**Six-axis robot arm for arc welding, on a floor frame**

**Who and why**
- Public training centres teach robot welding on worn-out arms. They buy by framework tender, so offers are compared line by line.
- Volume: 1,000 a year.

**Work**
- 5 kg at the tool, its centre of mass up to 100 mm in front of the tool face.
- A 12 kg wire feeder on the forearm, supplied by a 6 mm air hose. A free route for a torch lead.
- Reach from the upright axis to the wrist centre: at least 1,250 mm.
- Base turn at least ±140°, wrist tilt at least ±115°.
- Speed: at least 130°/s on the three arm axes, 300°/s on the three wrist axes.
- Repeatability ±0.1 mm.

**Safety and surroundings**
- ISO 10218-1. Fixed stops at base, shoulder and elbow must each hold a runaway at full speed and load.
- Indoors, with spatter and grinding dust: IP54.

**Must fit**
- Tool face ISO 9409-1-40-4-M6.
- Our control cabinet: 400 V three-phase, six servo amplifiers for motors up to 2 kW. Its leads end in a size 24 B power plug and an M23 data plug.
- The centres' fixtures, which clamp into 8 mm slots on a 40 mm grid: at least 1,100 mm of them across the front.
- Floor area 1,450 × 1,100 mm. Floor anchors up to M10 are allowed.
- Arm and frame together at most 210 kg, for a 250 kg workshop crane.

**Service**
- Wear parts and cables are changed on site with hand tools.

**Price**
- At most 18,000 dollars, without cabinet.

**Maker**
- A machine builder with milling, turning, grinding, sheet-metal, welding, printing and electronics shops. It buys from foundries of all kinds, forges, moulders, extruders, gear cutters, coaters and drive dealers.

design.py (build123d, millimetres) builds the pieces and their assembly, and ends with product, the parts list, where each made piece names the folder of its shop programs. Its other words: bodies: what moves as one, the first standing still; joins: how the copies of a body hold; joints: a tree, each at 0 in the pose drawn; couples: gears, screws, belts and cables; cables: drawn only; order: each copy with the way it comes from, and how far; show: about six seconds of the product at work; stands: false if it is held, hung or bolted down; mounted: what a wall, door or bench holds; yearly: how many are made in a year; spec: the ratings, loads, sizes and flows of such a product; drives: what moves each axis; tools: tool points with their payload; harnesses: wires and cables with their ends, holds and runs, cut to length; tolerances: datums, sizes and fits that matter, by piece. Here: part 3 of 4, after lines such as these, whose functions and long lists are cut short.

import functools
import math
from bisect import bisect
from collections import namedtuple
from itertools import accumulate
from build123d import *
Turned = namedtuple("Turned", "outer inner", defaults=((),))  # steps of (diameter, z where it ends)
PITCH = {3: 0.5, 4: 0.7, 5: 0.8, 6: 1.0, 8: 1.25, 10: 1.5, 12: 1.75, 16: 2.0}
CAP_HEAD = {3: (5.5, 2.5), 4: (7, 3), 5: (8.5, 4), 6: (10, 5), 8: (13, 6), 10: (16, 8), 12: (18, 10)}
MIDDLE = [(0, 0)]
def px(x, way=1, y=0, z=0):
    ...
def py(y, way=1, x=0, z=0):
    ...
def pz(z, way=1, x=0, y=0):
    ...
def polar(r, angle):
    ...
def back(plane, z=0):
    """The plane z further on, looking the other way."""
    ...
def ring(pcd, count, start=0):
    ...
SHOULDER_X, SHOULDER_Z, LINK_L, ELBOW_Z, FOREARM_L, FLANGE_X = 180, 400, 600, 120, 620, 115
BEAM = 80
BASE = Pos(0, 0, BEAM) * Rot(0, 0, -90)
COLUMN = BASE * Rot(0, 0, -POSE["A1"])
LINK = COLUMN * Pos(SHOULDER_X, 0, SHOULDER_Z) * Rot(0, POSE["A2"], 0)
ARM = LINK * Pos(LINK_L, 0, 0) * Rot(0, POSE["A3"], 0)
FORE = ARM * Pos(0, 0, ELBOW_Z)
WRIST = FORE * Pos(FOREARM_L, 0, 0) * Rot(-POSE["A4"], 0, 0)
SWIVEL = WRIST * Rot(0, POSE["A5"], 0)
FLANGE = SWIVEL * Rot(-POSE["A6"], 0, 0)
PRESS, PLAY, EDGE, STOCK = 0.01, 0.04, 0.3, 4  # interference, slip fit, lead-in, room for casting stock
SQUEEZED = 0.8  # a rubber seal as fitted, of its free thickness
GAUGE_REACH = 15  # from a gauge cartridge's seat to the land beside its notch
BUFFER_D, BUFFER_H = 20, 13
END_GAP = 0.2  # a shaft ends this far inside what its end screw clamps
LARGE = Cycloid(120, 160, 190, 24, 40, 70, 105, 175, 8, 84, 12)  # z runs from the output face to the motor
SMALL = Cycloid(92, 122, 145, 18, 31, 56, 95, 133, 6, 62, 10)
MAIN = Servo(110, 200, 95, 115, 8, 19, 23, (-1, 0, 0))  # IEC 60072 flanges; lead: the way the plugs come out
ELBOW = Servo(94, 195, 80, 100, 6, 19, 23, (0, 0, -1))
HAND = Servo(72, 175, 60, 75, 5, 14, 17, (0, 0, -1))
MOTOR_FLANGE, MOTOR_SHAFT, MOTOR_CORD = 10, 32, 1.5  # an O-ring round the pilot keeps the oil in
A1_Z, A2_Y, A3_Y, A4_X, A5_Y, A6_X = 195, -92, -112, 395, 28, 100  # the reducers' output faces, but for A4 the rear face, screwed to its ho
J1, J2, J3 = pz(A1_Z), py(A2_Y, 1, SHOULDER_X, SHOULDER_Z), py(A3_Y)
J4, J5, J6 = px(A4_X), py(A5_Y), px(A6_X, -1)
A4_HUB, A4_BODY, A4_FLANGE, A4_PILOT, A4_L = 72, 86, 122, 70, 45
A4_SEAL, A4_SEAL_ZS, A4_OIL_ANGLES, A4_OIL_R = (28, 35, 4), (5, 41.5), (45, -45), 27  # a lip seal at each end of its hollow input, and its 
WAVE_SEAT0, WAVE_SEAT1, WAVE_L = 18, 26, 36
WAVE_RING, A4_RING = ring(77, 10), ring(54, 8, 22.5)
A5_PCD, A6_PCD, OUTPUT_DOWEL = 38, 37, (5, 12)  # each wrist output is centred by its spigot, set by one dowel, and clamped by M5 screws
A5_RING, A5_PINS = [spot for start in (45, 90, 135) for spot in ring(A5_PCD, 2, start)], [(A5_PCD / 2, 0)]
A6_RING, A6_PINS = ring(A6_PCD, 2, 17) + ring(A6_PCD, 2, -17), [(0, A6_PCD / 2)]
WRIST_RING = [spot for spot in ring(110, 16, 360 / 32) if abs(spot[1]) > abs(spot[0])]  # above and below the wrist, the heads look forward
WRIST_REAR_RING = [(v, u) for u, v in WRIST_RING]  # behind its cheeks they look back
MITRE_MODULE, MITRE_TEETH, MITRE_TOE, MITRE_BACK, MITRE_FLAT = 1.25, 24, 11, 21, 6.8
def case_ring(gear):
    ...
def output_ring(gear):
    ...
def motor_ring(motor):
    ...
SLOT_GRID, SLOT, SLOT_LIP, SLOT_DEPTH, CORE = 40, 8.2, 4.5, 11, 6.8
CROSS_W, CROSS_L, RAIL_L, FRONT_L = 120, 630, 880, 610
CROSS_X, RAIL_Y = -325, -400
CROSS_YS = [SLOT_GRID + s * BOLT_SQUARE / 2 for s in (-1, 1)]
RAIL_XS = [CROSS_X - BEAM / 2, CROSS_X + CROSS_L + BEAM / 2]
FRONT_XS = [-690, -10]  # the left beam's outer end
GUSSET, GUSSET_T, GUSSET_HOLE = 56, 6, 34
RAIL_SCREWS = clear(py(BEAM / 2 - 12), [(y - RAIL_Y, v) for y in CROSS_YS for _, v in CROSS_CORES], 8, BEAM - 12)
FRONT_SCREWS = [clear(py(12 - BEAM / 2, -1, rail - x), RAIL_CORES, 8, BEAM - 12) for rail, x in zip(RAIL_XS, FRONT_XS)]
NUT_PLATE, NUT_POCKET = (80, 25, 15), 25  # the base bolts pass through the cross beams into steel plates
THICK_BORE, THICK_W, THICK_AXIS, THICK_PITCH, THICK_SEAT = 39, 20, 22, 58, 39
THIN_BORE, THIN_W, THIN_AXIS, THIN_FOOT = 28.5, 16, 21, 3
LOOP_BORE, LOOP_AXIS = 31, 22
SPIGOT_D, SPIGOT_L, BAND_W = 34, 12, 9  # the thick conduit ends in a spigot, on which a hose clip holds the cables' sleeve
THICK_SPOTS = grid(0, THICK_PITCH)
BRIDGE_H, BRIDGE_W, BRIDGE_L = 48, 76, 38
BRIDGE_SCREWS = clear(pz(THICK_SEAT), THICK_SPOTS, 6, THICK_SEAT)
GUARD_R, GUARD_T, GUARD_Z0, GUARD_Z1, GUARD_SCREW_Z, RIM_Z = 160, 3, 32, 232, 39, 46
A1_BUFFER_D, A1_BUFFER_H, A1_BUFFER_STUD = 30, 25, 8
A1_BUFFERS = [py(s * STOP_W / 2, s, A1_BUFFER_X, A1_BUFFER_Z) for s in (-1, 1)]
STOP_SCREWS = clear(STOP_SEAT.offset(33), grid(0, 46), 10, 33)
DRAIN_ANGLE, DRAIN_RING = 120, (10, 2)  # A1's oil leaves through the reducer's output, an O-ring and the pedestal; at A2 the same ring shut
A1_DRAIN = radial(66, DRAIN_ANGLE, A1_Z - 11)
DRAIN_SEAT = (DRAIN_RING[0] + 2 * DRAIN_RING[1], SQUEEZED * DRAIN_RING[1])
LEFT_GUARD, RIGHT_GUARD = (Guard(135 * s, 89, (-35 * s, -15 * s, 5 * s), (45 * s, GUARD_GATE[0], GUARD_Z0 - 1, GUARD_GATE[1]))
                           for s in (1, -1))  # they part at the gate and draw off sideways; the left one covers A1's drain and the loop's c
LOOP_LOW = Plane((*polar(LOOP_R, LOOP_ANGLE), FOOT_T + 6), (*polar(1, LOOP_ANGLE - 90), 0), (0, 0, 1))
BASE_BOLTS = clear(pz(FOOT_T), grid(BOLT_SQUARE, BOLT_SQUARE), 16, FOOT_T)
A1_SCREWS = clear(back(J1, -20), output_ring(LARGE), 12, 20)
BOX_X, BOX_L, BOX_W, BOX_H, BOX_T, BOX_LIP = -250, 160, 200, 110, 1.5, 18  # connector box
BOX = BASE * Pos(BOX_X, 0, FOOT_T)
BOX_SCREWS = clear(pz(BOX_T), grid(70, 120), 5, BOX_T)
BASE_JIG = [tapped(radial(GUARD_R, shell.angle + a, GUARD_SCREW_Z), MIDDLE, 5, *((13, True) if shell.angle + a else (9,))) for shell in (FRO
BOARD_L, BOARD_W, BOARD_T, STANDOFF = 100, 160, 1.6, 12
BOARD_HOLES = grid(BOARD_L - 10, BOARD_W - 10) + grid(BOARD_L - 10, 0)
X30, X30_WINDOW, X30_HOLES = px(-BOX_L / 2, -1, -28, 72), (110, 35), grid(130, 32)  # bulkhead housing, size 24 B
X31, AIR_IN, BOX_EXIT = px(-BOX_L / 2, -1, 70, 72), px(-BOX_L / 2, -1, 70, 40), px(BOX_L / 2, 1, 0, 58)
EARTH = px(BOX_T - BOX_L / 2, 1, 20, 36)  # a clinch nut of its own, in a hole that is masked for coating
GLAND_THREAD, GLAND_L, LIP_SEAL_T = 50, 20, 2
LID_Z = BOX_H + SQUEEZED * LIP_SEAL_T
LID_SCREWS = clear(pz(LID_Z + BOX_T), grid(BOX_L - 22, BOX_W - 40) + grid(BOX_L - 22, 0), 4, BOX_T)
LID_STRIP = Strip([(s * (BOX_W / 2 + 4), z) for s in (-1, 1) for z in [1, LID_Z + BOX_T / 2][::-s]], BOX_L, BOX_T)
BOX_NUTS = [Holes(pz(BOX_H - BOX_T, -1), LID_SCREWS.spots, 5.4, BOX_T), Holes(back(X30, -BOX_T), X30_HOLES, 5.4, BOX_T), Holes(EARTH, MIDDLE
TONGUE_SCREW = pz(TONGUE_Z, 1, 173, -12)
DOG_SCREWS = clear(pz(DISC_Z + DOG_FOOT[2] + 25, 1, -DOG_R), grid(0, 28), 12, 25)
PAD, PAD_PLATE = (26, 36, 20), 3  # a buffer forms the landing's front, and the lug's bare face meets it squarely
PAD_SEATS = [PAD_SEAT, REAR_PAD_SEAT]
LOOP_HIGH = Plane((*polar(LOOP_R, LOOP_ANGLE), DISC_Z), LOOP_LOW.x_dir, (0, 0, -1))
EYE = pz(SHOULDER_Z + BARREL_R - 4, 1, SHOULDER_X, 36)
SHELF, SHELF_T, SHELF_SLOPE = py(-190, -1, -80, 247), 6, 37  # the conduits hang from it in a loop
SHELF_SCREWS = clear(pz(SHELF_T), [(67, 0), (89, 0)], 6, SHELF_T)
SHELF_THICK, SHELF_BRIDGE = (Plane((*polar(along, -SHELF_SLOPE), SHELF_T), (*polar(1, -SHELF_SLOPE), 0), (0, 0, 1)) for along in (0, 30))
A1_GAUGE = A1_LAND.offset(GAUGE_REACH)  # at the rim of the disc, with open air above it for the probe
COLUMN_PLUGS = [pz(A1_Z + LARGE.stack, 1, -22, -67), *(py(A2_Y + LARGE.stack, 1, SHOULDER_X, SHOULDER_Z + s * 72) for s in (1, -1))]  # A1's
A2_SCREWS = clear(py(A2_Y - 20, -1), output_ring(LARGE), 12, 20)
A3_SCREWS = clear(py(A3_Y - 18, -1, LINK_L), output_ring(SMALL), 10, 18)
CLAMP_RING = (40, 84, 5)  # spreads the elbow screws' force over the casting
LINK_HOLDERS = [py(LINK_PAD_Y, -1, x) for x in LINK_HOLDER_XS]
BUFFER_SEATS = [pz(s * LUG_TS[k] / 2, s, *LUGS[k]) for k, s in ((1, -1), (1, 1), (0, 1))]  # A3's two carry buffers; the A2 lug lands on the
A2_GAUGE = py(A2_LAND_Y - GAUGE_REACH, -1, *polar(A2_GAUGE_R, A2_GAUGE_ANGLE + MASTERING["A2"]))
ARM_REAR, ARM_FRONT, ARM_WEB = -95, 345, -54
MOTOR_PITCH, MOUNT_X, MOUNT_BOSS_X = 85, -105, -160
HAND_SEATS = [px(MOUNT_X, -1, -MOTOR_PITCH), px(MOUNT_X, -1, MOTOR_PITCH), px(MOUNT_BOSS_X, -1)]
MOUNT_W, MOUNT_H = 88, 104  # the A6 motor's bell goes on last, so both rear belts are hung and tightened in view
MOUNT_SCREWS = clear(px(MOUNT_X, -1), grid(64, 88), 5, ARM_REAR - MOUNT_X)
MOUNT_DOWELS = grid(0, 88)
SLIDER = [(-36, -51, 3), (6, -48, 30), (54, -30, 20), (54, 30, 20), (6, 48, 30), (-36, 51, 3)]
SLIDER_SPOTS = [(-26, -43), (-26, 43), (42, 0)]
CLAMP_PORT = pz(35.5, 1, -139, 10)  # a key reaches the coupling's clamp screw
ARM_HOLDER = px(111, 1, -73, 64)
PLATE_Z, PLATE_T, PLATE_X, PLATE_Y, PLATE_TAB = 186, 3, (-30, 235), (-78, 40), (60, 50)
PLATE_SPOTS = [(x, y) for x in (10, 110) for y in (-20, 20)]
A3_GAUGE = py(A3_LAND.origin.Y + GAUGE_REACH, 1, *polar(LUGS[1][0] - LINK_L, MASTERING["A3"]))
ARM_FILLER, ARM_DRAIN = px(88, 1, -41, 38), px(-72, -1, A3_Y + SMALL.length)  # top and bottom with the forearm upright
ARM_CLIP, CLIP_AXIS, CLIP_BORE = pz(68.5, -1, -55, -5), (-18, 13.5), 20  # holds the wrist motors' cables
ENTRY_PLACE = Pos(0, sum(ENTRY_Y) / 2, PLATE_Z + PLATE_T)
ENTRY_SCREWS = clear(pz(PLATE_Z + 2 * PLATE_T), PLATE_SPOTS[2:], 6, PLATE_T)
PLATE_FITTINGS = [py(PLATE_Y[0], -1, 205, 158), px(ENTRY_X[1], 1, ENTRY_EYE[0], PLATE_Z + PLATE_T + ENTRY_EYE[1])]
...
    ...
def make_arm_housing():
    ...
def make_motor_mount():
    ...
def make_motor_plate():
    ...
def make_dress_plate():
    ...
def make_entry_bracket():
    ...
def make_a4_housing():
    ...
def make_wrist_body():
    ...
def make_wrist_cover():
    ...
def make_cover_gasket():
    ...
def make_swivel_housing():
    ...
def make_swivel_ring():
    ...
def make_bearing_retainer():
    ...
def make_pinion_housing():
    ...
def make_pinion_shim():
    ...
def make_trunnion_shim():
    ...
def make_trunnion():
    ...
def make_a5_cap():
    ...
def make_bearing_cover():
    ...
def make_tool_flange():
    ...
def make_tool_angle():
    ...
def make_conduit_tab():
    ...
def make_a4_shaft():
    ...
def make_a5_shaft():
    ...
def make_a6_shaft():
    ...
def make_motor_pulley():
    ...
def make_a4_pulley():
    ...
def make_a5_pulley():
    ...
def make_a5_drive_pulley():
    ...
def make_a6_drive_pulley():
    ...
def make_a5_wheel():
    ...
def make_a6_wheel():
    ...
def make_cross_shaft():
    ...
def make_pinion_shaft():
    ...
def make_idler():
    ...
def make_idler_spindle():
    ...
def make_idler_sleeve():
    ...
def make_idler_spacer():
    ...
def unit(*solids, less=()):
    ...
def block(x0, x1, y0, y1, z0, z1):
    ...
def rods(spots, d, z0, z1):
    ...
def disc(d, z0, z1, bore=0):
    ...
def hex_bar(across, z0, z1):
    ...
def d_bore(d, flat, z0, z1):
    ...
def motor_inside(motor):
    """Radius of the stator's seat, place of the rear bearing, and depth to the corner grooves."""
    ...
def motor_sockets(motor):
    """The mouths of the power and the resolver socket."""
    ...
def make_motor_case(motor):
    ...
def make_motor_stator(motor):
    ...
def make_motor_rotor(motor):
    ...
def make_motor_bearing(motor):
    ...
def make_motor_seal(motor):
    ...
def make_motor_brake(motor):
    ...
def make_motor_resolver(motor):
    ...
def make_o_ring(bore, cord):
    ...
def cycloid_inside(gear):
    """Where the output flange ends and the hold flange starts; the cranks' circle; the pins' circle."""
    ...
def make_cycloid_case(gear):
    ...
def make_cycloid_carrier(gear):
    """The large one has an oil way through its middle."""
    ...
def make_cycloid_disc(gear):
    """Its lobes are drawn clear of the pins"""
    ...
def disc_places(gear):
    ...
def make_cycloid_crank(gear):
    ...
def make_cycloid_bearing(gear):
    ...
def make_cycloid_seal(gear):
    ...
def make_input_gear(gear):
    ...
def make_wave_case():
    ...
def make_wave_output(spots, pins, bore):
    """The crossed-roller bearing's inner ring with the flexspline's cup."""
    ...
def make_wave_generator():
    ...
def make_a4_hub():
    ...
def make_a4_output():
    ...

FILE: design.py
def make_a4_generator():
    """On a hollow shaft, which runs in the two seals."""
    return unit(disc(61.9, 24, 33), disc(33, 14, 24), disc(A4_SEAL[0], 0, A4_L + 0.5), less=[disc(25, 0, 14), d_bore(25, 11.8, 14, 28), disc(21, 28, A4_L + 1)])


def make_mitre_gear():
    """Straight teeth that run to the apex at the origin."""
    m, pitch = MITRE_MODULE, MITRE_MODULE * MITRE_TEETH / 2
    heel = lambda h: (pitch + h * m / math.sqrt(2), pitch - h * m / math.sqrt(2))
    crown, root = heel(1), heel(-2.5)
    flank = [(-1.25, 0.55), (0, 0.86), (1.2, 1.4)]
    gap = [Vector(heel(h)[0], s * w * m, heel(h)[1]) for s in (1, -1) for h, w in flank[::s]]
    cutter = Solid.make_loft([Wire.make_polygon([p * f for p in gap]) for f in (0.6, 1.1)], ruled=True)
    blank = spun([(0, MITRE_TOE), (crown[0] * MITRE_TOE / crown[1], MITRE_TOE), crown, root, (10.5, root[1]), (10.5, MITRE_BACK - 1), (8.9, MITRE_BACK), (0, MITRE_BACK)], Plane.XY)
    return unit(blank, less=[[Rot(0, 0, 360 * k / MITRE_TEETH) * cutter for k in range(MITRE_TEETH)], d_bore(15, MITRE_FLAT, 0, MITRE_BACK)])


def make_coupling():
    return unit(disc(30, -20, -6, HAND.shaft - PRESS), disc(26, -6, 4, 18), disc(30, 4, 16, 8))


def make_rear_belt():
    """Without its teeth"""
    with BuildPart() as part:
        with BuildSketch():
            SlotCenterToCenter(MOTOR_PITCH, TIP + 2 * BELT_T)
            SlotCenterToCenter(MOTOR_PITCH, TIP, mode=Mode.SUBTRACT)
        extrude(amount=REAR_BELT_W / 2, both=True)
    return part.part


def make_wrist_belt(x, y):
    """Each strand lies level. A quarter twist turns its teeth from the drive pulley to the idler, and a quarter twist back turns them to the wheel.
    The teeth in mesh aren't drawn"""
    centre, first, wrap, last = Vector(x + IDLER_WRAP, y + IDLER_WRAP), -y - IDLER_WRAP, math.pi / 2 * IDLER_WRAP, -x - IDLER_WRAP

    def station(s, run):
        """On the upper (1) or lower (-1) strand, so far from the drive pulley: x runs along it, z out of its back."""
        level = Vector(0, 0, s * IDLER_Z)
        if run <= first:
            cos, sin = polar(1, 90 * run / first)
            return Plane(level + (x, -run, 0), (0, -1, 0), (-sin, 0, s * cos))
        if run < first + wrap:
            cos, sin = polar(1, 90 * (run - first) / wrap)
            return Plane(level + centre - Vector(cos, sin) * IDLER_WRAP, (sin, -cos, 0), (-cos, -sin, 0))
        cos, sin = polar(1, 90 * (run - first - wrap) / last)
        return Plane(level + (run - first - wrap - last, y, 0), (1, 0, 0), (0, -cos, s * sin))

    band = outline([(i * WRIST_BELT_W / 2, j * BELT_T / 2) for i, j in ((-1, -1), (1, -1), (1, 1), (-1, 1))], Plane.YZ)
    flank = [(belt_tooth(-BELT_T / 2), 0), (belt_tooth(), -BELT_T / 2 - BELT_TOOTH[1])]
    tooth = Solid.extrude(outline(flank + [(-u, v) for u, v in flank[::-1]], py(0.2 - WRIST_BELT_W / 2, -1)), (0, WRIST_BELT_W - 0.4, 0))
    runs = [Solid.revolve(station(-1, 0) * band, 180, Axis.X), Solid.revolve(station(1, first + wrap + last) * band, 180, Axis.Y)]
    for s in (1, -1):
        runs += [Solid.make_loft([station(s, start + span * k / 6) * band.outer_wire() for k in range(7)]) for start, span in ((0, first), (first + wrap, last))]
        runs += [Solid.revolve(station(s, first) * band, 90, Axis(centre, (0, 0, 1)))]
        runs += [station(s, run) * tooth for run in range(2 * BELT_PITCH, int(first + wrap + last) - 2 * BELT_PITCH, BELT_PITCH)]
    return unit(*runs)


BEARINGS = {"686": (6, 13, 5), "688": (8, 16, 5), "6802": (15, 24, 5), "6803": (17, 26, 5), "6805": (25, 37, 7), "61808": (40, 52, 7)}  # all sealed on both sides


def make_bearing(name):
    """Inner and outer ring. The row of balls is a collar of the inner ring that runs in the outer one"""
    bore, outside, width = BEARINGS[name]
    race = bore + 0.32 * (outside - bore)
    balls = lambda play: disc((bore + outside) / 2 + 2 * play, 0.3 * width - play, 0.7 * width + play, bore)
    return unit(disc(race, 0, width, bore), balls(0)), unit(disc(outside, EDGE, width - EDGE, race + 0.1), disc(outside, 0, width, bore + outside - race), less=[balls(0.05)])


@functools.cache
def make_cap_screw(d, length):
    head, key = CAP_HEAD[d]
    side = [(0, -length), (0.4 * d, -length), (d / 2, 0.1 * d - length), (d / 2, 0), (head / 2, 0), (head / 2, 0.9 * d), (head / 2 - 0.1 * d, d), (0, d)]
    return unit(spun(side, Plane.XY), less=[hex_bar(key, 0.45 * d, d)])


def make_button_screw(d, length):
    return unit(spun([(0, -length), (d / 2, -length), (d / 2, 0), (0.95 * d, 0), (0.86 * d, 0.22 * d), (0.4 * d, 0.55 * d), (0, 0.55 * d)], Plane.XY), less=[hex_bar({3: 2, 4: 2.5, 5: 3, 6: 4}[d], 0.15 * d, d)])


def make_hex_bolt():
    return unit(disc(16, -90, 0), hex_bar(24, 0, 10))


def make_washer(bore, outside, t):
    return unit(disc(outside, 0, t, bore))


def make_dowel(d, length):
    return turned(Turned([(d, length)]))


def make_clinch_nut():
    return unit(disc(5.4, -0.9, 0, 4), disc(7.9, 0, 2, 4))


def make_gusset():
    corner = lambda t, z: outline([(t, t), (GUSSET + t, t), (GUSSET + t, GUSSET_T + t), (GUSSET_T + t, GUSSET + t), (t, GUSSET + t)], pz(z))
    return unit(Solid.extrude(corner(0, -19), (0, 0, 38)), less=[Solid.extrude(corner(GUSSET_T, -16), (0, 0, 32)), [rod(p, 9, -GUSSET_T, 0) for p in GUSSET_SEATS]])


GUSSET_SEATS = [py(GUSSET_T, 1, GUSSET_HOLE), px(GUSSET_T, 1, GUSSET_HOLE)]


def make_slot_nut():
    side = [(9, 0), (9, -2.5), (5.5, -6)]
    return unit(Solid.extrude(outline(side + [(-y, z) for y, z in side[::-1]], Plane.YZ.offset(-11)), (22, 0, 0)), less=[disc(8, -6, 0)])


def make_lifting_eye():
    return unit(disc(12, -19, 0), taper(Plane.XY, 30, 22, 0, 10), Solid.make_torus(21, 6, Plane((0, 0, 29), (0, 0, -1), (1, 0, 0))))


def make_oil_plug():
    return unit(disc(10, -9, 0), disc(15, 0, 4), less=[hex_bar(5, 0.5, 4)])


def make_gauge_cartridge():
    """Its sprung pin rests 1 clear of the land, until the mastering gauge pushes it down."""
    return unit(disc(3, 1 - GAUGE_REACH, 0), disc(8, -8, 0), hex_bar(14, 0, 4), spun([(0, 4), (6.5, 4), (6.5, 11, 1.5), (0, 11)], Plane.XY),
                less=[hex_bar(4, 8, 11), spun([(0.3, 0), (2, 0), (2, 3)], pz(1 - GAUGE_REACH))])


def make_buffer(d=BUFFER_D, h=BUFFER_H, stud=6):
    return unit(disc(stud, -stud - 2, 0), spun([(0, 0), (d / 2, 0), (d / 2, h, 4), (0, h)], Plane.XY))


def make_stop_pad():
    w, length, h = PAD
    return unit(Solid.extrude(oblong(w, length, 3), (0, 0, h)), less=[disc(5.5, 0, PAD_PLATE), disc(10.5, PAD_PLATE, h)])


def make_blanking_plug():
    return unit(spun([(0, -6), (5, -6), (6, -5), (6, 0), (10.5, 0), (10.5, 1.5), (0, 2.5)], Plane.XY), less=[hex_bar(5, -2, 3)])


def make_thick_holder():
    side = THICK_PITCH / 2 + 8
    shell = outline([(-side, 0), (side, 0), (side, 2 * THICK_AXIS, 8), (-side, 2 * THICK_AXIS, 8)], Plane.YZ.offset(-THICK_W / 2))
    return unit(Solid.extrude(shell, (THICK_W, 0, 0)), less=[rod(px(0, z=THICK_AXIS), THICK_BORE, -THICK_W, THICK_W), rods(THICK_SPOTS, 6.6, 0, THICK_SEAT), rods(THICK_SPOTS, 11, THICK_SEAT, 50)])


def make_thin_holder(bore=THIN_BORE, height=THIN_AXIS):
    axis = px(0, z=height)
    return unit(rod(axis, bore + 6, -THIN_W / 2, THIN_W / 2), block(-THIN_W / 2, THIN_W / 2, -11, 11, 0, 12),
                less=[rod(axis, bore, -THIN_W, THIN_W), disc(5.5, 0, THIN_FOOT), disc(10, THIN_FOOT, 2 * height)])


def make_conduit_end():
    axis, tip = px(0, 1, 0, THICK_AXIS), THICK_W / 2 + SPIGOT_L
    return unit(rod(axis, THICK_BORE, 2, THICK_W / 2), rod(axis, SPIGOT_D, 2, tip), less=[rod(axis, SPIGOT_D - 3, 2, tip)])


def make_hose_clip():
    middle, worm = (THICK_W + SPIGOT_L) / 2, -SPIGOT_D / 2 - 4.5
    axis = px(middle - BAND_W / 2, 1, 0, THICK_AXIS)
    screw = Pos(middle, worm, THICK_AXIS)
    return unit(rod(axis, SPIGOT_D + 1.6, 0, BAND_W), screw * block(-BAND_W / 2, BAND_W / 2, -4, 6, -7, 7), screw * hex_bar(7, 7, 13), less=[rod(axis, SPIGOT_D, 0, BAND_W)])


def make_cable_clip():
    axis = px(0, 1, *CLIP_AXIS)
    return unit(rod(axis, CLIP_BORE + 3, -6, 6), block(-6, 6, CLIP_AXIS[0], 0, 1.8, THIN_FOOT), block(-6, 6, -6, 6, 0, THIN_FOOT), less=[rod(axis, CLIP_BORE, -6, 6), disc(5.5, 0, THIN_FOOT)])


def make_conduit_fitting():
    return unit(spun([(9.5, -11), (12.5, -11), (12.5, 0), (17, 0), (17, 6), (15.5, 6), (15.5, 9), (17, 9), (17, 24, 1.5), (THIN_BORE / 2, 24), (THIN_BORE / 2, 4), (9.5, 4)], Plane.XY))


def make_air_coupling():
    return unit(hex_bar(30, -15, -PLATE_T), less=[disc(25, -12, -PLATE_T, 18), disc(18, -4, 0), disc(4, -15, 0)])


def make_cable_gland():
    """Its insert seals round each cable and grips it, and its springs earth the screens. The insert's thirteen holes are drawn as one"""
    return unit(disc(GLAND_THREAD, -9, 0), hex_bar(55, 0, 5), disc(52, 5, 9), hex_bar(55, 9, GLAND_L), less=[disc(LOOP_BORE - 1, 0, GLAND_L), taper(Plane.XY, 44, LOOP_BORE - 1, -9, 0)])


def make_mount_seal():
    """Foam between the bell's flange and a motor plate, drawn squeezed."""
    return unit(block(MOUNT_X, ARM_REAR, MOUNT_W / 2 - 0.3, MOTOR_PITCH + SLIDER[0][0], -MOUNT_H / 2 + 6, MOUNT_H / 2 - 6))


def make_lid_seal():
    """Foam tape inside the lid's side; the box's edge sinks 35% into it."""
    y = LID_STRIP.line[-1][0] - BOX_T / 2
    return unit(block(-BOX_L / 2, BOX_L / 2, y - 5, y, 0, LID_Z), less=[block(8 - BOX_L / 2, BOX_L / 2 - 8, 0, y, 8, LID_Z)])


def make_lock_nut(d, across, t=6):
    return unit(hex_bar(across, 0, t), less=[disc(d, 0, t)])


def make_bulkhead(d, flange, length):
    return unit(disc(d, -12, 0), hex_bar(flange, 0, 4), disc(d + 3, 4, length), less=[disc(d - 4, 8, length)])


def make_motor_socket():
    w, h = X30_WINDOW
    plate = lambda w, h, z0, z1: Solid.extrude(oblong(w, h, 4, pz(z0)), (0, 0, z1 - z0))
    return unit(plate(140, 44, 0, 4), plate(w + 8, h + 8, 4, 28), plate(w - 2, h - 2, -12, 0), less=[plate(w, h, 14, 28), rods(X30_HOLES, 4.5, 0, 4)])


def plug_length(d):
    return 2.5 * d + 5


def make_plug(d):
    return unit(disc(d + 4, 0, 18), disc(d + 1, 18, plug_length(d) - 10), hex_bar(d - 2, plug_length(d) - 10, plug_length(d)), less=[disc(d, 0, 10)])


# ================================================================== places
def at(frame, plane):
    return frame * plane.location


def seats(frame, holes, washer=0):
    return [frame * place * Pos(0, 0, washer) for place in on(holes)]


def spread(frame, plane, spots):
    return [at(frame, plane) * Pos(*spot) for spot in spots]


def lift(z):
    return Pos(0, 0, z)


OVER = Rot(180, 0, 0)
CASES = [at(COLUMN, J1), at(COLUMN, J2), at(ARM, J3)]
OUTPUTS = [at(BASE, J1), at(LINK, py(A2_Y)), at(LINK, py(A3_Y, 1, LINK_L))]
GEARS = [LARGE, LARGE, SMALL]
SERVOS = [MAIN, MAIN, ELBOW, HAND, HAND, HAND]
MOTORS = [case * lift(gear.stack) for case, gear in zip(CASES, GEARS)] + [at(FORE, seat) for seat in HAND_SEATS]
PLUGS = [at(place, mouth) for place, motor in zip(MOTORS, SERVOS) for mouth in motor_sockets(motor)]
RAILS = [Pos(x, RAIL_Y, BEAM / 2) * Rot(0, 0, 90) * Rot(flip, 0, 0) for x, flip in zip(RAIL_XS, (0, 180))]

FRONTS = [Pos(x, RAIL_Y - BEAM / 2, BEAM / 2) for x in FRONT_XS]
GUSSETS = [Pos(x, y, BEAM - SLOT_GRID / 2) * Rot(0, 0, turn) for (x, y), turn in
           zip([(x, y) for x in (CROSS_X, CROSS_X + CROSS_L) for y in (CROSS_YS[0] - CROSS_W / 2, CROSS_YS[1] + CROSS_W / 2)], (-90, 0, 180, 90))]
GUSSET_SCREWS = [at(place, seat) for place in GUSSETS for seat in GUSSET_SEATS]
SHELF_AT, BRIDGE_AT, A4_HOUSING_AT = at(COLUMN, SHELF), at(LINK, LINK_HOLDERS[1]), at(FORE, px(A4_HOUSING_X))
BRIDGES = [BRIDGE_AT, at(SHELF_AT, SHELF_BRIDGE)]
THICK_HOLDERS = [at(SHELF_AT, SHELF_THICK), at(LINK, LINK_HOLDERS[0]), at(LINK, LINK_HOLDERS[2]), at(ARM, ARM_HOLDER)]
LOOP_HOLDERS, THIN_HOLDERS = [at(BASE, LOOP_LOW), at(COLUMN, LOOP_HIGH)], [bridge * lift(BRIDGE_H) for bridge in BRIDGES[::-1]]
NUT_PLATES = spread(Pos(), pz(NUT_POCKET), BASE_BOLTS.spots)
SLIDERS = [MOTORS[3] * Rot(0, 0, 180), MOTORS[4]]
BUFFERS, LARGE_BUFFERS = [at(LINK, seat) for seat in BUFFER_SEATS[:2]], [at(BASE, seat) for seat in A1_BUFFERS]
STOP_PADS, WRIST_BUFFERS = [at(COLUMN, seat) for seat in PAD_SEATS], [at(WRIST, seat) for seat in A5_BUFFERS]
TOOL = FLANGE * Pos(FLANGE_X, 0, 0)
TAB_AT = at(TOOL, px(-TAB_T))
FITTINGS = [*(at(ARM, p) for p in PLATE_FITTINGS), at(TAB_AT, TAB_LEG) * Pos(*TAB_EYE) * OVER]
TRUNNION_AT, CAP_AT, TOOL_FLANGE_AT = at(WRIST, py(TRUNNION_Y)), at(WRIST, J5) * lift(WAVE_SEAT1), at(FLANGE, px(A6_X))
PINION, RETAINER_AT = SWIVEL * Rot(180 / MITRE_TEETH, 0, 0), at(SWIVEL, px(RETAINER_X))
GEAR_END, GENERATOR_END, COVER_AT = at(PINION, px(MITRE_TOE, -1)), at(PINION, px(PINION_X + PINION_SHAFT.outer[-1][1] + END_GAP)), CAP_AT * lift(CAP_H)
OUTPUT_DOWELS = spread(SWIVEL, J5, A5_PINS) + spread(FLANGE, J6, A6_PINS)
MOTOR_PULLEYS = [MOTORS[3] * lift(-40), MOTORS[4] * lift(-9) * OVER]
PULLEYS = {"A4": at(FORE, px(A4_PULLEY_X)), "A5": at(FORE * OVER, px(A5_SHAFT_X)), "A5 drive": at(WRIST * OVER, px(A5_DRIVE_X)), "A6 drive": at(WRIST * OVER, px(A6_DRIVE_X))}
WHEELS = [at(WRIST, py(A5_WHEEL_Y)), at(SWIVEL, py(A6_WHEEL_Y))]
WHEEL_FLOOR = at(WHEELS[0], WHEEL_WINDOWS.plane)
RIMS = [MOTOR_PULLEYS[0] * lift(14), MOTOR_PULLEYS[1] * lift(2) * OVER, PULLEYS["A4"] * lift(12), PULLEYS["A5"] * lift(24),
        *(wheel * side for wheel in WHEELS for side in (lift(A5_WHEEL.outer[0][1]) * OVER, lift(A5_WHEEL.outer[1][1])))]
NEEDLES = [at(PULLEYS["A5"], seat.plane.offset(-seat.depth)) for seat in NEEDLE_SEATS]
HUB_SCREWS = [at(place, HUBS[name].screw.plane) for name, place in [*(("motor", p) for p in MOTOR_PULLEYS), *PULLEYS.items()]]
IDLERS = [at(WRIST, pz(s * IDLER_Z, s, x, y)) for x, y in SPINDLES for s in (1, -1)]
GAUGES = [at(COLUMN, A1_GAUGE), at(LINK, A2_GAUGE), at(ARM, A3_GAUGE), at(A4_HOUSING_AT, A4_GAUGE), at(SWIVEL, A5_GAUGE)]
OIL_PLUGS = [*(at(COLUMN, p) for p in COLUMN_PLUGS), at(ARM, ARM_FILLER), at(ARM, ARM_DRAIN), *(at(A4_HOUSING_AT, p) for p in A4_PLUGS),
             *(at(SWIVEL, p) for p in SWIVEL_PLUGS), at(BASE, A1_DRAIN)]
RACES = {"6805": [at(FORE, px(ARM_WEB)), at(FORE, back(J4))],
         "6803": [PULLEYS["A4"], at(WRIST, px(WRIST_REAR + 3))],
         "6802": [TRUNNION_AT, TRUNNION_AT * lift(16), at(SWIVEL, px(MITRE_BACK)), at(SWIVEL, px(PINION_X + PINION_SHAFT.outer[2][1]))],
         "688": [*(place * lift(-2.5) for place in IDLERS), PULLEYS["A5 drive"] * lift(A5_DRIVE.inner[1][1]), at(WRIST, py(A6_WHEEL_Y))],
         "686": [CAP_AT * lift(CAP_SHOULDER)],
         "61808": [at(WRIST, py(-SWIVEL_W))]}
CLINCH_NUTS = [place for nuts in BOX_NUTS for place in seats(BOX, nuts)]
SCREWS = {  # thread, length, places; class 10.9 unless named otherwise; the screws of moving links go in with medium threadlocker
    "Frame screw": (8, 90, [p for place in RAILS for p in seats(place, RAIL_SCREWS)] + [p for place, screws in zip(FRONTS, FRONT_SCREWS) for p in seats(place, screws)]),
    "Gusset screw": (8, 16, GUSSET_SCREWS),
    "Tongue screw": (6, 12, [at(COLUMN, TONGUE_SCREW)]),
    "Stop screw": (10, 45, seats(BASE, STOP_SCREWS)),
    "Dog screw": (12, 45, seats(COLUMN, DOG_SCREWS, 2.5)),
    "Main output screw": (12, 35, seats(BASE, A1_SCREWS) + seats(LINK, A2_SCREWS, 2.5)),
    "Main case screw": (8, 30, [p for case in CASES[:2] for p in spread(case, pz(LARGE.seat0, -1), case_ring(LARGE))]),
    "Main motor screw": (8, 25, [p for motor in MOTORS[:2] for p in spread(motor, pz(MOTOR_FLANGE), motor_ring(MAIN))]),
    "Elbow output screw": (10, 35, seats(LINK, A3_SCREWS, CLAMP_RING[2])),
    "Elbow case screw": (6, 25, spread(CASES[2], pz(SMALL.seat0, -1), case_ring(SMALL))),
    "Elbow motor screw": (6, 20, spread(MOTORS[2], pz(MOTOR_FLANGE), motor_ring(ELBOW))),
    "Input gear screw": (5, 25, [at(case, pz(gear.length - 9, -1)) for case, gear in zip(CASES, GEARS)]),
    "Wrist motor screw": (5, 18, [p for motor in MOTORS[3:] for p in spread(motor, pz(MOTOR_FLANGE), motor_ring(HAND))]),
    "Mount screw": (5, 20, seats(FORE, MOUNT_SCREWS) + [p for slider in SLIDERS for p in spread(slider, pz(0), SLIDER_SPOTS)]),
    "Tube screw": (6, 25, seats(A4_HOUSING_AT, TUBE_SCREWS)),
    "A4 hub screw": (5, 25, seats(A4_HOUSING_AT, A4_SCREWS)),
    "Wrist screw": (4, 16, seats(WRIST, WRIST_SCREWS)),
    "Rear wrist screw": (4, 12, spread(WRIST, px(WRIST_REAR - 4, -1), WRIST_REAR_RING)),
    "Trunnion screw": (4, 10, seats(TRUNNION_AT, TRUNNION_SCREWS)),
    "Cap screw": (4, 25, seats(CAP_AT, CAP_SCREWS)),
    "Cover screw": (4, 16, seats(WRIST, COVER_SCREWS)),
    "Wheel screw": (4, 8, [WHEEL_FLOOR * lift(0.8)]),
    "Hub screw": (3, 16, HUB_SCREWS),
    "Generator screw": (4, 12, [GENERATOR_END * lift(1)]),
    "Swivel screw": (5, 18, seats(SWIVEL, A5_SCREWS, SWIVEL_RING[2])),
    "Nose screw": (4, 16, spread(SWIVEL, px(A6_X - WAVE_SEAT0), WAVE_RING)),
    "Flange screw": (5, 18, seats(TOOL_FLANGE_AT, A6_SCREWS)),
    "Tool screw": (6, 16, seats(TOOL, TOOL_SCREWS)),
    "Tab screw": (4, 10, [at(TOOL, px(-TAB_T, -1, *spot)) for spot in TAB_SPOTS]),
    "Shelf screw": (6, 16, seats(SHELF_AT, SHELF_SCREWS)),
    "Shelf holder screw": (6, 45, spread(THICK_HOLDERS[0], pz(THICK_SEAT), THICK_SPOTS) + seats(BRIDGES[1], BRIDGE_SCREWS)),
    "Holder screw": (6, 50, [p for place in THICK_HOLDERS[1:] for p in spread(place, pz(THICK_SEAT), THICK_SPOTS)] + seats(BRIDGE_AT, BRIDGE_SCREWS)),
    "Plate screw": (6, 12, spread(ARM, pz(PLATE_Z + PLATE_T), PLATE_SPOTS[:2])),
    "Bracket screw": (6, 16, seats(ARM, ENTRY_SCREWS)),
    "Box screw": (5, 12, seats(BOX, BOX_SCREWS, 0.6)),
    "Board screw": (3, 8, spread(BOX, pz(STANDOFF + BOARD_T), BOARD_HOLES)),
    "Socket screw": (4, 8, spread(BOX, X30.offset(4), X30_HOLES)),
    "Earth screw": (4, 5, [at(BOX, EARTH.offset(2.5))])}
BUTTONS = {
    "Guard screw": (5, 10, [at(BASE, holes.plane.offset(GUARD_T)) for holes in BASE_JIG]),
    "Clip screw": (5, 8, [place * lift(THIN_FOOT) for place in LOOP_HOLDERS + THIN_HOLDERS]),
    "Cable clip screw": (5, 10, [at(ARM, ARM_CLIP.offset(THIN_FOOT))]),
    "Spindle screw": (4, 8, seats(WRIST, SPINDLE_TAILS, 0.8)),
    "Retainer screw": (3, 10, seats(RETAINER_AT, RETAINER_SCREWS)),
    "Gear screw": (6, 12, [GEAR_END * lift(1.6)]),
    "Shaft screw": (3, 6, [COVER_AT * lift(0.5)]),
    "Bearing cover screw": (3, 10, seats(COVER_AT, BEARING_COVER_SCREWS)),
    "Pad screw": (5, 12, [place * lift(PAD_PLATE) for place in STOP_PADS]),
    "Lid screw": (4, 8, seats(BOX, LID_SCREWS, 0.5))}


def copies(places, piece, *shifts):
    return [place * shift * piece for place in places for shift in shifts or [Pos()]]


def screws(name):
    d, length, places = (SCREWS | BUTTONS)[name]
    return copies(places, (make_cap_screw if name in SCREWS else make_button_screw)(d, length))


if __name__ == "__main__":
    cross_beam = make_cross_beam()
    assembly = Compound(children=[
        *[Pos(CROSS_X, y, BEAM / 2) * cross_beam for y in CROSS_YS],  # Cross beam
        *copies(RAILS, make_side_rail()),  # Side rail
        FRONTS[0] * make_left_front_beam(),  # Left front beam-1
        FRONTS[1] * make_right_front_beam(),  # Right front beam-1
        *copies(GUSSETS, make_gusset()),  # Gusset
        *copies(GUSSET_SCREWS, make_slot_nut(), lift(-GUSSET_T - SLOT_LIP)),  # Slot nut
        *copies(NUT_PLATES, make_nut_plate()),  # Nut plate
        BASE * make_base(),  # Base-1
        *copies(seats(BASE, BASE_BOLTS), make_washer(17, 30, 3)),  # Base washer
        *copies(seats(BASE, BASE_BOLTS), make_hex_bolt(), lift(3)),  # Base bolt
        BASE * make_front_guard(),  # Front guard-1
        BASE * Rot(0, 0, LEFT_GUARD.angle) * make_left_rear_guard(),  # Left rear guard-1
        BASE * Rot(0, 0, RIGHT_GUARD.angle) * make_right_rear_guard(),  # Right rear guard-1
        BASE * make_stop_block(),  # Stop block-1
        *copies(LARGE_BUFFERS, make_buffer(A1_BUFFER_D, A1_BUFFER_H, A1_BUFFER_STUD)),  # Large buffer
        *copies(OUTPUTS[:2], make_o_ring(*DRAIN_RING), lift(-DRAIN_SEAT[1] / 2)),  # Drain O-ring
        BOX * make_connector_box(),  # Connector box-1
        BOX * Rot(0, 0, 90) * make_box_lid(),  # Box lid-1
        BOX * lift(STANDOFF) * make_resolver_board(),  # Resolver board-1
        *copies(spread(BOX, pz(0), BOARD_HOLES), make_washer(3, 4.2, STANDOFF)),  # Standoff
        *copies(CLINCH_NUTS, make_clinch_nut()),  # Clinch nut
        *copies([at(BOX, EARTH.offset(2)), *seats(BOX, LID_SCREWS)], make_washer(4.3, 8, 0.5)),  # Earth lock washer
        *copies(seats(BOX, BOX_SCREWS), make_washer(5.3, 10, 0.6)),  # Box lock washer
        *copies([BOX, BOX * Rot(0, 0, 180)], make_lid_seal()),  # Lid seal
        *copies(spread(BOX, pz(BOX_H), [(u, v) for u, v in LID_SCREWS.spots if not v]), make_lip_gasket()),  # Lip gasket
        at(BOX, back(BOX_EXIT, -BOX_T)) * make_cable_gland(),  # Cable gland-1
        at(BOX, BOX_EXIT) * make_lock_nut(GLAND_THREAD, 55, 5),  # Gland nut-1
        at(BOX, X30) * make_motor_socket(),  # Motor socket-1
        at(BOX, X31) * make_bulkhead(20, 25, 22),  # Data socket-1
        at(BOX, back(X31, -BOX_T)) * make_lock_nut(20, 24),  # Data socket nut-1
        at(BOX, AIR_IN) * make_bulkhead(14, 17, 14),  # Air union-1
        at(BOX, back(AIR_IN, -BOX_T)) * make_lock_nut(14, 17),  # Air union nut-1
        COLUMN * make_column(),  # Column-1
        COLUMN * make_stop_dog(),  # Stop dog-1
        *copies(STOP_PADS, make_stop_pad()),  # Stop pad
        *copies(seats(COLUMN, DOG_SCREWS), make_washer(13, 24, 2.5)),  # Dog washer
        at(COLUMN, EYE) * Rot(0, 0, -20) * make_lifting_eye(),  # Lifting eye-1
        SHELF_AT * make_conduit_shelf(),  # Conduit shelf-1
        LINK * make_link_arm(),  # Link arm-1
        *copies(seats(LINK, A2_SCREWS), make_washer(13, 24, 2.5)),  # Output washer
        *copies(BRIDGES, make_holder_bridge()),  # Holder bridge
        *copies(BUFFERS, make_buffer()),  # Buffer
        at(LINK, A3_SCREWS.plane) * make_clamp_ring(),  # Clamp ring-1
        ARM * make_arm_housing(),  # Arm housing-1
        FORE * make_motor_mount(),  # Motor mount-1
        *copies(SLIDERS, make_motor_plate()),  # Motor plate
        *copies([FORE, FORE * OVER], make_mount_seal()),  # Mount seal
        *copies(spread(FORE, px(ARM_REAR - 8), MOUNT_DOWELS), make_dowel(5, 16)),  # Mount dowel
        ARM * PLATE_PLACE * make_dress_plate(),  # Dress plate-1
        ARM * ENTRY_PLACE * make_entry_bracket(),  # Entry bracket-1
        A4_HOUSING_AT * make_a4_housing(),  # A4 housing-1
        *copies(CASES[:2], make_cycloid_case(LARGE)),  # Main gear case
        *copies(OUTPUTS[:2], make_cycloid_carrier(LARGE)),  # Main gear carrier
        *copies(OUTPUTS[:2], make_cycloid_disc(LARGE), *disc_places(LARGE)),  # Main cycloid disc
        *copies(OUTPUTS[:2], make_cycloid_crank(LARGE), *(Pos(*p) for p in ring(2 * cycloid_inside(LARGE)[2], 3))),  # Main crankshaft
        *copies(CASES[:2], make_cycloid_bearing(LARGE), lift(cycloid_inside(LARGE)[0] - 8), lift(cycloid_inside(LARGE)[1])),  # Main output bearing
        *copies(CASES[:2], make_cycloid_seal(LARGE)),  # Main lip seal
        *copies(CASES[:2], make_input_gear(LARGE)),  # Main input gear
        *copies(CASES[:2], unit(Solid.make_torus(LARGE.body / 2 - 0.6, 1)), lift(LARGE.seat1 + 7.4)),  # Main O-ring
        *copies(CASES[2:], make_cycloid_case(SMALL)),  # Elbow gear case
        *copies(OUTPUTS[2:], make_cycloid_carrier(SMALL)),  # Elbow gear carrier
        *copies(OUTPUTS[2:], make_cycloid_disc(SMALL), *disc_places(SMALL)),  # Elbow cycloid disc
        *copies(OUTPUTS[2:], make_cycloid_crank(SMALL), *(Pos(*p) for p in ring(2 * cycloid_inside(SMALL)[2], 3))),  # Elbow crankshaft
        *copies(CASES[2:], make_cycloid_bearing(SMALL), lift(cycloid_inside(SMALL)[0] - 8), lift(cycloid_inside(SMALL)[1])),  # Elbow output bearing
        *copies(CASES[2:], make_cycloid_seal(SMALL)),  # Elbow lip seal
        *copies(CASES[2:], make_input_gear(SMALL)),  # Elbow input gear
        *copies(CASES[2:], unit(Solid.make_torus(SMALL.body / 2 - 0.6, 1)), lift(SMALL.seat1 + 7.4)),  # Elbow O-ring
        *copies(MOTORS[:2], make_motor_case(MAIN)),  # Main motor case
        *copies(MOTORS[:2], make_motor_stator(MAIN)),  # Main motor stator
        *copies(MOTORS[:2], make_motor_rotor(MAIN)),  # Main motor rotor
        *copies(MOTORS[:2], make_motor_brake(MAIN)),  # Main motor brake
        *copies(MOTORS[:2], make_motor_resolver(MAIN)),  # Main motor resolver
        *copies(MOTORS[:2], make_motor_bearing(MAIN), lift(2), lift(motor_inside(MAIN)[1])),  # Main motor bearing
        *copies(MOTORS[:2], make_motor_seal(MAIN)),  # Main motor seal
        *copies(MOTORS[:2], make_o_ring(MAIN.pilot, MOTOR_CORD), lift(-SQUEEZED * MOTOR_CORD / 2)),  # Main pilot O-ring
        *copies(MOTORS[2:3], make_o_ring(ELBOW.pilot, MOTOR_CORD), lift(-SQUEEZED * MOTOR_CORD / 2)),  # Elbow pilot O-ring
        *copies(MOTORS[2:3], make_motor_case(ELBOW)),  # Elbow motor case
        *copies(MOTORS[2:3], make_motor_stator(ELBOW)),  # Elbow motor stator
        *copies(MOTORS[2:3], make_motor_rotor(ELBOW)),  # Elbow motor rotor
        *copies(MOTORS[2:3], make_motor_brake(ELBOW)),  # Elbow motor brake
        *copies(MOTORS[2:3], make_motor_resolver(ELBOW)),  # Elbow motor resolver
        *copies(MOTORS[2:3], make_motor_bearing(ELBOW), lift(2), lift(motor_inside(ELBOW)[1])),  # Elbow motor bearing
        *copies(MOTORS[2:3], make_motor_seal(ELBOW)),  # Elbow motor seal
        *copies(MOTORS[3:], make_motor_case(HAND)),  # Wrist motor case
        *copies(MOTORS[3:], make_motor_stator(HAND)),  # Wrist motor stator
        *copies(MOTORS[3:], make_motor_rotor(HAND)),  # Wrist motor rotor
        *copies(MOTORS[3:], make_motor_brake(HAND)),  # Wrist motor brake
        *copies(MOTORS[3:], make_motor_resolver(HAND)),  # Wrist motor resolver
        *copies(MOTORS[3:], make_motor_bearing(HAND), lift(2), lift(motor_inside(HAND)[1])),  # Wrist motor bearing
        *copies(PLUGS[:6], make_plug(MAIN.plug)),  # Large plug
        *copies(PLUGS[6:], make_plug(HAND.plug)),  # Small plug
        at(FORE, px(A4_SHAFT_X)) * make_a4_shaft(),  # A4 shaft-1
        PULLEYS["A5"] * make_a5_shaft(),  # A5 shaft-1
        *copies(NEEDLES, make_washer(NEEDLE_BEARING[0] + PLAY, NEEDLE_BEARING[1] + CUP_OVERSIZE, NEEDLE_BEARING[2])),  # Needle bearing
        at(FORE * OVER, px(A6_SHAFT_X)) * make_a6_shaft(),  # A6 shaft-1
        at(FORE, px(A6_SHAFT_X)) * make_coupling(),  # Coupling-1
        *copies(MOTOR_PULLEYS, make_motor_pulley()),  # Motor pulley
        PULLEYS["A4"] * make_a4_pulley(),  # A4 pulley-1
        PULLEYS["A5"] * make_a5_pulley(),  # A5 pulley-1
        PULLEYS["A5 drive"] * make_a5_drive_pulley(),  # A5 drive pulley-1
        PULLEYS["A6 drive"] * make_a6_drive_pulley(),  # A6 drive pulley-1
        *copies(RIMS, make_washer(RIM_SEAT, RIM_D, 1)),  # Pulley flange
        *copies([PULLEYS["A4"] * Pos(-MOTOR_PITCH / 2, 0, 6), PULLEYS["A5"] * Pos(-MOTOR_PITCH / 2, 0, 18)], make_rear_belt()),  # Rear belt
        at(FORE, J4) * make_a4_hub(),  # A4 gear hub-1
        at(WRIST, px(A4_X - FOREARM_L)) * make_a4_output(),  # A4 gear output-1
        at(FORE, J4) * make_a4_generator(),  # A4 wave generator-1

        *copies([at(FORE, J4)], make_washer(*A4_SEAL), *map(lift, A4_SEAL_ZS)),  # A4 lip seal
        WRIST * make_wrist_body(),  # Wrist body-1
        WRIST * make_wrist_cover(),  # Wrist cover-1
        at(WRIST, py(SEAM_Y, -1)) * make_cover_gasket(),  # Cover gasket-1
        *copies(WRIST_BUFFERS, make_buffer(h=A5_BUFFER_H)),  # Wrist buffer
        at(FORE, CLAMP_PORT) * make_blanking_plug(),  # Blanking plug-1
        *copies(IDLERS, make_idler(), lift(-IDLER_W / 2)),  # Idler
        *copies(spread(WRIST, pz(2.5 - IDLER_Z), SPINDLES), make_idler_spacer()),  # Idler spacer
        *copies(spread(WRIST, pz(SPINDLE_Z), JOURNALS), make_idler_spindle(), Rot(0, 0, ECCENTRIC_ANGLE)),  # Idler spindle
        *copies(spread(WRIST, pz(SLEEVE_Z), JOURNALS), make_idler_sleeve()),  # Idler sleeve
        *copies(seats(WRIST, SPINDLE_TAILS), make_washer(4.3, 9, 0.8)),  # Spindle washer
        WRIST * make_wrist_belt(*BELT_PLANES[0]),  # A5 belt-1
        WRIST * make_wrist_belt(*BELT_PLANES[1]),  # A6 belt-1
        WHEELS[0] * make_a5_wheel(),  # A5 wheel-1
        WHEEL_FLOOR * make_washer(4.3, 9, 0.8),  # Wheel washer-1
        WHEELS[1] * make_a6_wheel(),  # A6 wheel-1
        at(WRIST, py(CROSS_SHAFT_Y)) * make_cross_shaft(),  # Cross shaft-1
        TRUNNION_AT * make_trunnion(),  # Trunnion-1
        TRUNNION_AT * lift(TRUNNION_SCREWS.depth) * make_trunnion_shim(),  # Trunnion shim-1
        CAP_AT * make_a5_cap(),  # A5 cap-1
        COVER_AT * make_washer(3.2, 7, 0.5),  # Shaft washer-1
        COVER_AT * make_bearing_cover(),  # Bearing cover-1
        at(WRIST, J5) * make_wave_case(),  # A5 gear case-1
        at(SWIVEL, J5) * make_wave_output(A5_RING, A5_PINS, 10),  # A5 gear output-1
        at(WRIST, J5) * make_wave_generator(),  # A5 wave generator-1
        SWIVEL * make_swivel_housing(),  # Swivel housing-1
        at(SWIVEL, A5_SCREWS.plane) * make_swivel_ring(),  # Swivel ring-1
        *copies(OUTPUT_DOWELS, make_dowel(*OUTPUT_DOWEL), lift(-OUTPUT_DOWEL[1] / 2)),  # Output dowel
        *copies([at(SWIVEL, py(0, -1)), at(PINION, px(0))], make_mitre_gear()),  # Mitre gear
        at(PINION, px(PINION_X)) * make_pinion_shaft(),  # Pinion shaft-1
        GEAR_END * make_washer(6.4, 18, 1.6),  # Gear washer-1
        GENERATOR_END * make_washer(4.3, 12, 1),  # Generator washer-1
        RETAINER_AT * OVER * make_pinion_housing(),  # Pinion housing-1
        at(SWIVEL, PINION_SEAT) * make_pinion_shim(),  # Pinion shim-1
        RETAINER_AT * make_bearing_retainer(),  # Bearing retainer-1
        at(SWIVEL, J6) * make_wave_case(),  # A6 gear case-1
        at(FLANGE, J6) * make_wave_output(A6_RING, A6_PINS, 0),  # A6 gear output-1
        at(PINION, J6) * make_wave_generator(),  # A6 wave generator-1
        TOOL_FLANGE_AT * make_tool_flange(),  # Tool flange-1
        TOOL * make_tool_angle(),  # Tool angle-1
        at(TOOL, px(-6, 1, *TOOL_PIN[0])) * make_dowel(6, 14),  # Tool dowel-1
        TAB_AT * make_conduit_tab(),  # Conduit tab-1
        *copies(THICK_HOLDERS, make_thick_holder()),  # Thick holder
        THICK_HOLDERS[3] * make_conduit_end(),  # Conduit end-1
        THICK_HOLDERS[3] * make_hose_clip(),  # Hose clip-1
        *copies(THIN_HOLDERS, make_thin_holder()),  # Thin holder
        *copies(LOOP_HOLDERS, make_thin_holder(LOOP_BORE, LOOP_AXIS)),  # Loop holder
        at(ARM, ARM_CLIP) * make_cable_clip(),  # Cable clip-1
        *copies(FITTINGS, make_conduit_fitting()),  # Conduit fitting
        *copies(FITTINGS[1:], make_lock_nut(25, 30), lift(-PLATE_T) * OVER),  # Fitting nut
        FITTINGS[0] * make_air_coupling(),  # Air coupling-1
        *copies(GAUGES, make_gauge_cartridge()),  # Gauge cartridge
        *copies(OIL_PLUGS, make_oil_plug()),  # Oil plug
        *copies(RACES["6805"], make_bearing("6805")[0]),  # Bearing 6805 inner
        *copies(RACES["6805"], make_bearing("6805")[1]),  # Bearing 6805 outer
        *copies(RACES["6803"], make_bearing("6803")[0]),  # Bearing 6803 inner
        *copies(RACES["6803"], make_bearing("6803")[1]),  # Bearing 6803 outer
        *copies(RACES["6802"], make_bearing("6802")[0]),  # Bearing 6802 inner
        *copies(RACES["6802"], make_bearing("6802")[1]),  # Bearing 6802 outer
        *copies(RACES["688"], make_bearing("688")[0]),  # Bearing 688 inner
        *copies(RACES["688"], make_bearing("688")[1]),  # Bearing 688 outer
        *copies(RACES["686"], make_bearing("686")[0]),  # Bearing 686 inner
        *copies(RACES["686"], make_bearing("686")[1]),  # Bearing 686 outer
        *copies(RACES["61808"], make_bearing("61808")[0]),  # Bearing 61808 inner
        *copies(RACES["61808"], make_bearing("61808")[1]),  # Bearing 61808 outer
        *screws("Frame screw"),  # Frame screw
        *screws("Gusset screw"),  # Gusset screw
        *screws("Tongue screw"),  # Tongue screw
        *screws("Stop screw"),  # Stop screw
        *screws("Dog screw"),  # Dog screw
        *screws("Main output screw"),  # Main output screw
        *screws("Main case screw"),  # Main case screw
        *screws("Main motor screw"),  # Main motor screw
        *screws("Elbow output screw"),  # Elbow output screw
        *screws("Elbow case screw"),  # Elbow case screw
        *screws("Elbow motor screw"),  # Elbow motor screw
        *screws("Input gear screw"),  # Input gear screw
        *screws("Wrist motor screw"),  # Wrist motor screw
        *screws("Mount screw"),  # Mount screw
        *screws("Tube screw"),  # Tube screw
        *screws("A4 hub screw"),  # A4 hub screw
        *screws("Wrist screw"),  # Wrist screw
        *screws("Rear wrist screw"),  # Rear wrist screw
        *screws("Trunnion screw"),  # Trunnion screw
        *screws("Cap screw"),  # Cap screw
        *screws("Cover screw"),  # Cover screw
        *screws("Wheel screw"),  # Wheel screw
        *screws("Hub screw"),  # Hub screw
        *screws("Generator screw"),  # Generator screw
        *screws("Swivel screw"),  # Swivel screw
        *screws("Nose screw"),  # Nose screw
        *screws("Flange screw"),  # Flange screw
        *screws("Tool screw"),  # Tool screw
        *screws("Tab screw"),  # Tab screw
        *screws("Shelf screw"),  # Shelf screw
        *screws("Shelf holder screw"),  # Shelf holder screw
        *screws("Holder screw"),  # Holder screw
        *screws("Plate screw"),  # Plate screw
        *screws("Bracket screw"),  # Bracket screw
        *screws("Box screw"),  # Box screw
        *screws("Board screw"),  # Board screw
        *screws("Socket screw"),  # Socket screw
        *screws("Earth screw"),  # Earth screw
        *screws("Guard screw"),  # Guard screw
        *screws("Clip screw"),  # Clip screw
        *screws("Cable clip screw"),  # Cable clip screw
        *screws("Spindle screw"),  # Spindle screw
        *screws("Retainer screw"),  # Retainer screw
        *screws("Gear screw"),  # Gear screw
        *screws("Shaft screw"),  # Shaft screw
        *screws("Bearing cover screw"),  # Bearing cover screw
        *screws("Pad screw"),  # Pad screw
        *screws("Lid screw"),  # Lid screw
    ])


# ================================================================== the product
def named(piece, first, last=None):
    return [f"{piece}-{k}" for k in range(first, (last or first) + 1)]


def every(*names):
    return [copy for name in names for copy in named(name, 1, len((SCREWS | BUTTONS)[name][2]))]


def point(frame, x=0, y=0, z=0):
    return [round(v, 4) for v in (frame * Pos(x, y, z)).position]


def way(frame, x=0, y=0, z=0):
    return [round(v, 7) for v in (frame * Pos(x, y, z)).position - frame.position]


def made(material, finish, *names, **more):
    return {name: {"folder": name.lower().replace(" ", "_"), "material": material, "finish": finish, **more} for name in names}


def bought(name, material, finish, grams, *threads):
    return {"bought": name, "material": material, "finish": finish, "grams": grams, "threads": [t for some in threads for t in some]}


def thread(d, z0, z1, male=False, spots=MIDDLE, pitch=None, frame=Pos()):
    return [{"male": male, "d": d, "pitch": pitch or PITCH[d], "from": point(frame, *spot, z0), "to": point(frame, *spot, z1)} for spot in spots]


ORANGE, BLACK, STEEL = "#e8641b paint", "#1c1c1e paint", "steel"


def servo_pieces(size, motor, name, grams):
    sockets = [thread(motor.plug, 0, 10, True, pitch=1, frame=mouth.location) for mouth in motor_sockets(motor)]
    centre = [] if motor is HAND else thread(5, -MOTOR_SHAFT, 16 - MOTOR_SHAFT)
    shares = {"case": ("aluminium", BLACK, 0.36, *sockets), "stator": (STEEL, "copper", 0.28), "rotor": (STEEL, STEEL, 0.2, centre),
              "brake": (STEEL, "blackened steel", 0.11), "resolver": (STEEL, "brass", 0.03), "bearing": (STEEL, STEEL, 0.01)}
    if motor is not HAND:
        shares["seal"] = (STEEL, "black rubber", 3 / grams)
    return {f"{size} motor {part}": bought(name, material, finish, round(share * grams), *threads) for part, (material, finish, share, *threads) in shares.items()}


def cycloid_pieces(size, gear, name, grams):
    shares = {"gear case": (ORANGE, 0.33), "gear carrier": (STEEL, 0.3, thread(gear.out_screw, 0, 1.5 * gear.out_screw + 1, spots=output_ring(gear))), "cycloid disc": (STEEL, 0.06),
              "crankshaft": (STEEL, 0.04), "output bearing": (STEEL, 0.05), "lip seal": ("black rubber", 0.005), "input gear": (STEEL, 0.014 * LARGE.flange ** 2 / gear.flange ** 2)}
    return {f"{size} {part}": bought(name, STEEL, finish, round(share * grams), *threads) for part, (finish, share, *threads) in shares.items()}


A4_GEAR = "sealed hollow-shaft strain wave reducer size 25, 100:1, oil-filled (7500 rpm), with crossed-roller bearing"
A5_GEAR, A6_GEAR = (f"strain wave reducer size 20, {ratio}:1, with crossed-roller bearing" for ratio in (80, 30))
PIECES = {
    **made("aluminium 6063-T6", "aluminium", "Cross beam", "Side rail", "Left front beam", "Right front beam", "Holder bridge", "Tool angle"),
    **made("ductile iron", ORANGE, "Base"),
    **made("aluminium A356", ORANGE, "Column", "Link arm", "Arm housing", "Motor mount", "Wrist body", "Wrist cover", "Swivel housing"),
    **made("aluminium 6061-T6", ORANGE, "A4 housing", "A5 cap", "Bearing cover", "Motor plate"),
    **made("aluminium 6061-T6", "aluminium", "Motor pulley", "A4 pulley", "A5 pulley", "A5 drive pulley", "A6 drive pulley", "A5 wheel", "A6 wheel"),
    **made("aluminium 7075-T6", "aluminium", "Trunnion", "Pinion housing"),
    **made("aluminium 5052-H32", BLACK, "Front guard", "Left rear guard", "Right rear guard"),
    **made("steel DC01", BLACK, "Connector box", "Box lid"),
    **made("stainless steel 304", "stainless steel", "Conduit shelf", "Dress plate", "Entry bracket", "Conduit tab", "Bearing retainer", "Pinion shim", "Trunnion shim"),
    **made("steel C45", STEEL, "A4 shaft", "A5 shaft", "Pinion shaft", "Idler spindle", "Swivel ring"),
    **made("steel C45", BLACK, "Stop block", "Stop dog"),
    **made("steel C45", "zinc steel", "Nut plate"),
    **made("steel C45", ORANGE, "Clamp ring"),
    **made("hardened shaft steel", STEEL, "A6 shaft", "Cross shaft"),
    **made("free-cutting steel 11SMnPb30", STEEL, "Idler", "Idler spacer", "Idler sleeve"),
    **made("steel C45", "blackened steel", "Tool flange"),
    **made("rubber NBR", "#bfe3d4 rubber", "Cover gasket"),
    **made("rubber EPDM", "black rubber", "Lip gasket"),
    **made("FR4", "green plastic", "Resolver board"),
    **servo_pieces("Main", MAIN, "AC servo motor 400 V 2 kW 6.4 Nm 3000 rpm (3500 at most) with shaft seal, 24 V brake, resolver and PTC thermal protector", 8400),
    **servo_pieces("Elbow", ELBOW, "AC servo motor 400 V 0.9 kW 2.2 Nm 4000 rpm with shaft seal, 24 V brake, resolver and PTC thermal protector", 5000),
    **servo_pieces("Wrist", HAND, "AC servo motor 400 V 0.5 kW 0.85 Nm 6000 rpm with 24 V brake, resolver and PTC thermal protector", 2500),
    **cycloid_pieces("Main", LARGE, "two-stage cycloidal reducer size 60, 121:1, 600 Nm, with output bearings", 8900),
    **cycloid_pieces("Elbow", SMALL, "two-stage cycloidal reducer size 20, 105:1, with output bearings", 4200),
    "Main O-ring": {"bought": "ORING 156.8x2"}, "Elbow O-ring": {"bought": "ORING 118.8x2"},  # stock rings of 155 and 117, named as stretched into their grooves
    "Main pilot O-ring": {"bought": f"ORING {MAIN.pilot}x{MOTOR_CORD}"}, "Elbow pilot O-ring": {"bought": f"ORING {ELBOW.pilot}x{MOTOR_CORD}"},
    "A4 gear hub": bought(A4_GEAR, STEEL, STEEL, 420, thread(5, 0, 11.5, spots=A4_RING)),
    "A4 gear output": bought(A4_GEAR, STEEL, ORANGE, 1000, thread(4, A4_L, A4_L - 8, spots=WRIST_RING)),
    "A4 wave generator": bought(A4_GEAR, STEEL, STEEL, 220), "A4 lip seal": bought(A4_GEAR, STEEL, "black rubber", 3),
    "A5 gear case": bought(A5_GEAR, STEEL, ORANGE, 440), "A6 gear case": bought(A6_GEAR, STEEL, ORANGE, 440),
    "A5 gear output": bought(A5_GEAR, STEEL, STEEL, 270, thread(5, 0, 10.5, spots=A5_RING)),
    "A6 gear output": bought(A6_GEAR, STEEL, STEEL, 280, thread(5, 0, 10.5, spots=A6_RING)),
    "A5 wave generator": bought(A5_GEAR, STEEL, STEEL, 100), "A6 wave generator": bought(A6_GEAR, STEEL, STEEL, 100),
    "Mitre gear": bought("mitre gear module 1.25, 24 teeth, hardened and lapped", STEEL, STEEL, 22),
    "Coupling": bought("bellows coupling 14/8 with clamp hubs, 4 Nm", "aluminium", "aluminium", 50),
    "Needle bearing": bought("sealed drawn cup needle bearing HK0810-RS 8x12x10, greased for life", STEEL, STEEL, 3),
    "Pulley flange": bought(f"timing pulley flange {RIM_D}x{RIM_SEAT}x1", STEEL, "zinc steel", 7),
    "Rear belt": bought("toothed belt 10 T5-320", "rubber", "#c9c7a8 rubber", 8),
    "A5 belt": bought("toothed belt 6 T5-575", "rubber", "#c9c7a8 rubber", 8), "A6 belt": bought("toothed belt 6 T5-480", "rubber", "#c9c7a8 rubber", 7),
    **{f"Bearing {name} {side}": {"bought": f"BEARING {name}"} for name in ("686", "688", "6802", "6803", "6805") for side in ("inner", "outer")},
    **{f"Bearing 61808 {side}": bought("ball bearing 61808-2RS 40x52x7", STEEL, STEEL, 16) for side in ("inner", "outer")},
    "Large plug": bought("M23 circular plug, keyed", "brass", "nickel", 90, thread(23, 0, 10, pitch=1)),
    "Small plug": bought("M17 circular plug, keyed", "brass", "nickel", 45, thread(17, 0, 10, pitch=1)),
    "Motor socket": bought("heavy-duty bulkhead connector size 24 B, six 6-pole modules, 500 V 16 A", "aluminium", "grey paint", 320),
    "Data socket": bought("M23 bulkhead socket, 6-pole", "brass", "nickel", 55, thread(20, 0, -12, True, pitch=1.5)),
    "Data socket nut": bought("lock nut M20x1.5", "brass", "nickel", 9, thread(20, 0, 6, pitch=1.5)),
    "Air union": bought("push-in bulkhead union 6 mm", "brass", "nickel", 25, thread(14, 0, -12, True, pitch=1)),
    "Air union nut": bought("lock nut M14x1", "brass", "nickel", 5, thread(14, 0, 6, pitch=1)),
    "Thick holder": bought("hinged conduit clamp, size 29", "PA6", "black plastic", 35), "Thin holder": bought("hinged conduit clip, size 21", "PA6", "black plastic", 8),
    "Cable clip": bought(f"hinged cable clip {CLIP_BORE}", "PA6", "black plastic", 2), "Loop holder": bought(f"hinged cable clip {LOOP_BORE}", "PA6", "black plastic", 9),
    "Conduit end": bought("split conduit end sleeve, size 29", "PA6", "black plastic", 6), "Hose clip": bought("worm drive hose clip DIN 3017 25-40x9", "stainless steel", "stainless steel", 14),
    "Conduit fitting": bought("conduit fitting size 21, M25x1.5", "PA6", "black plastic", 14, thread(25, 0, -11, True, pitch=1.5)),
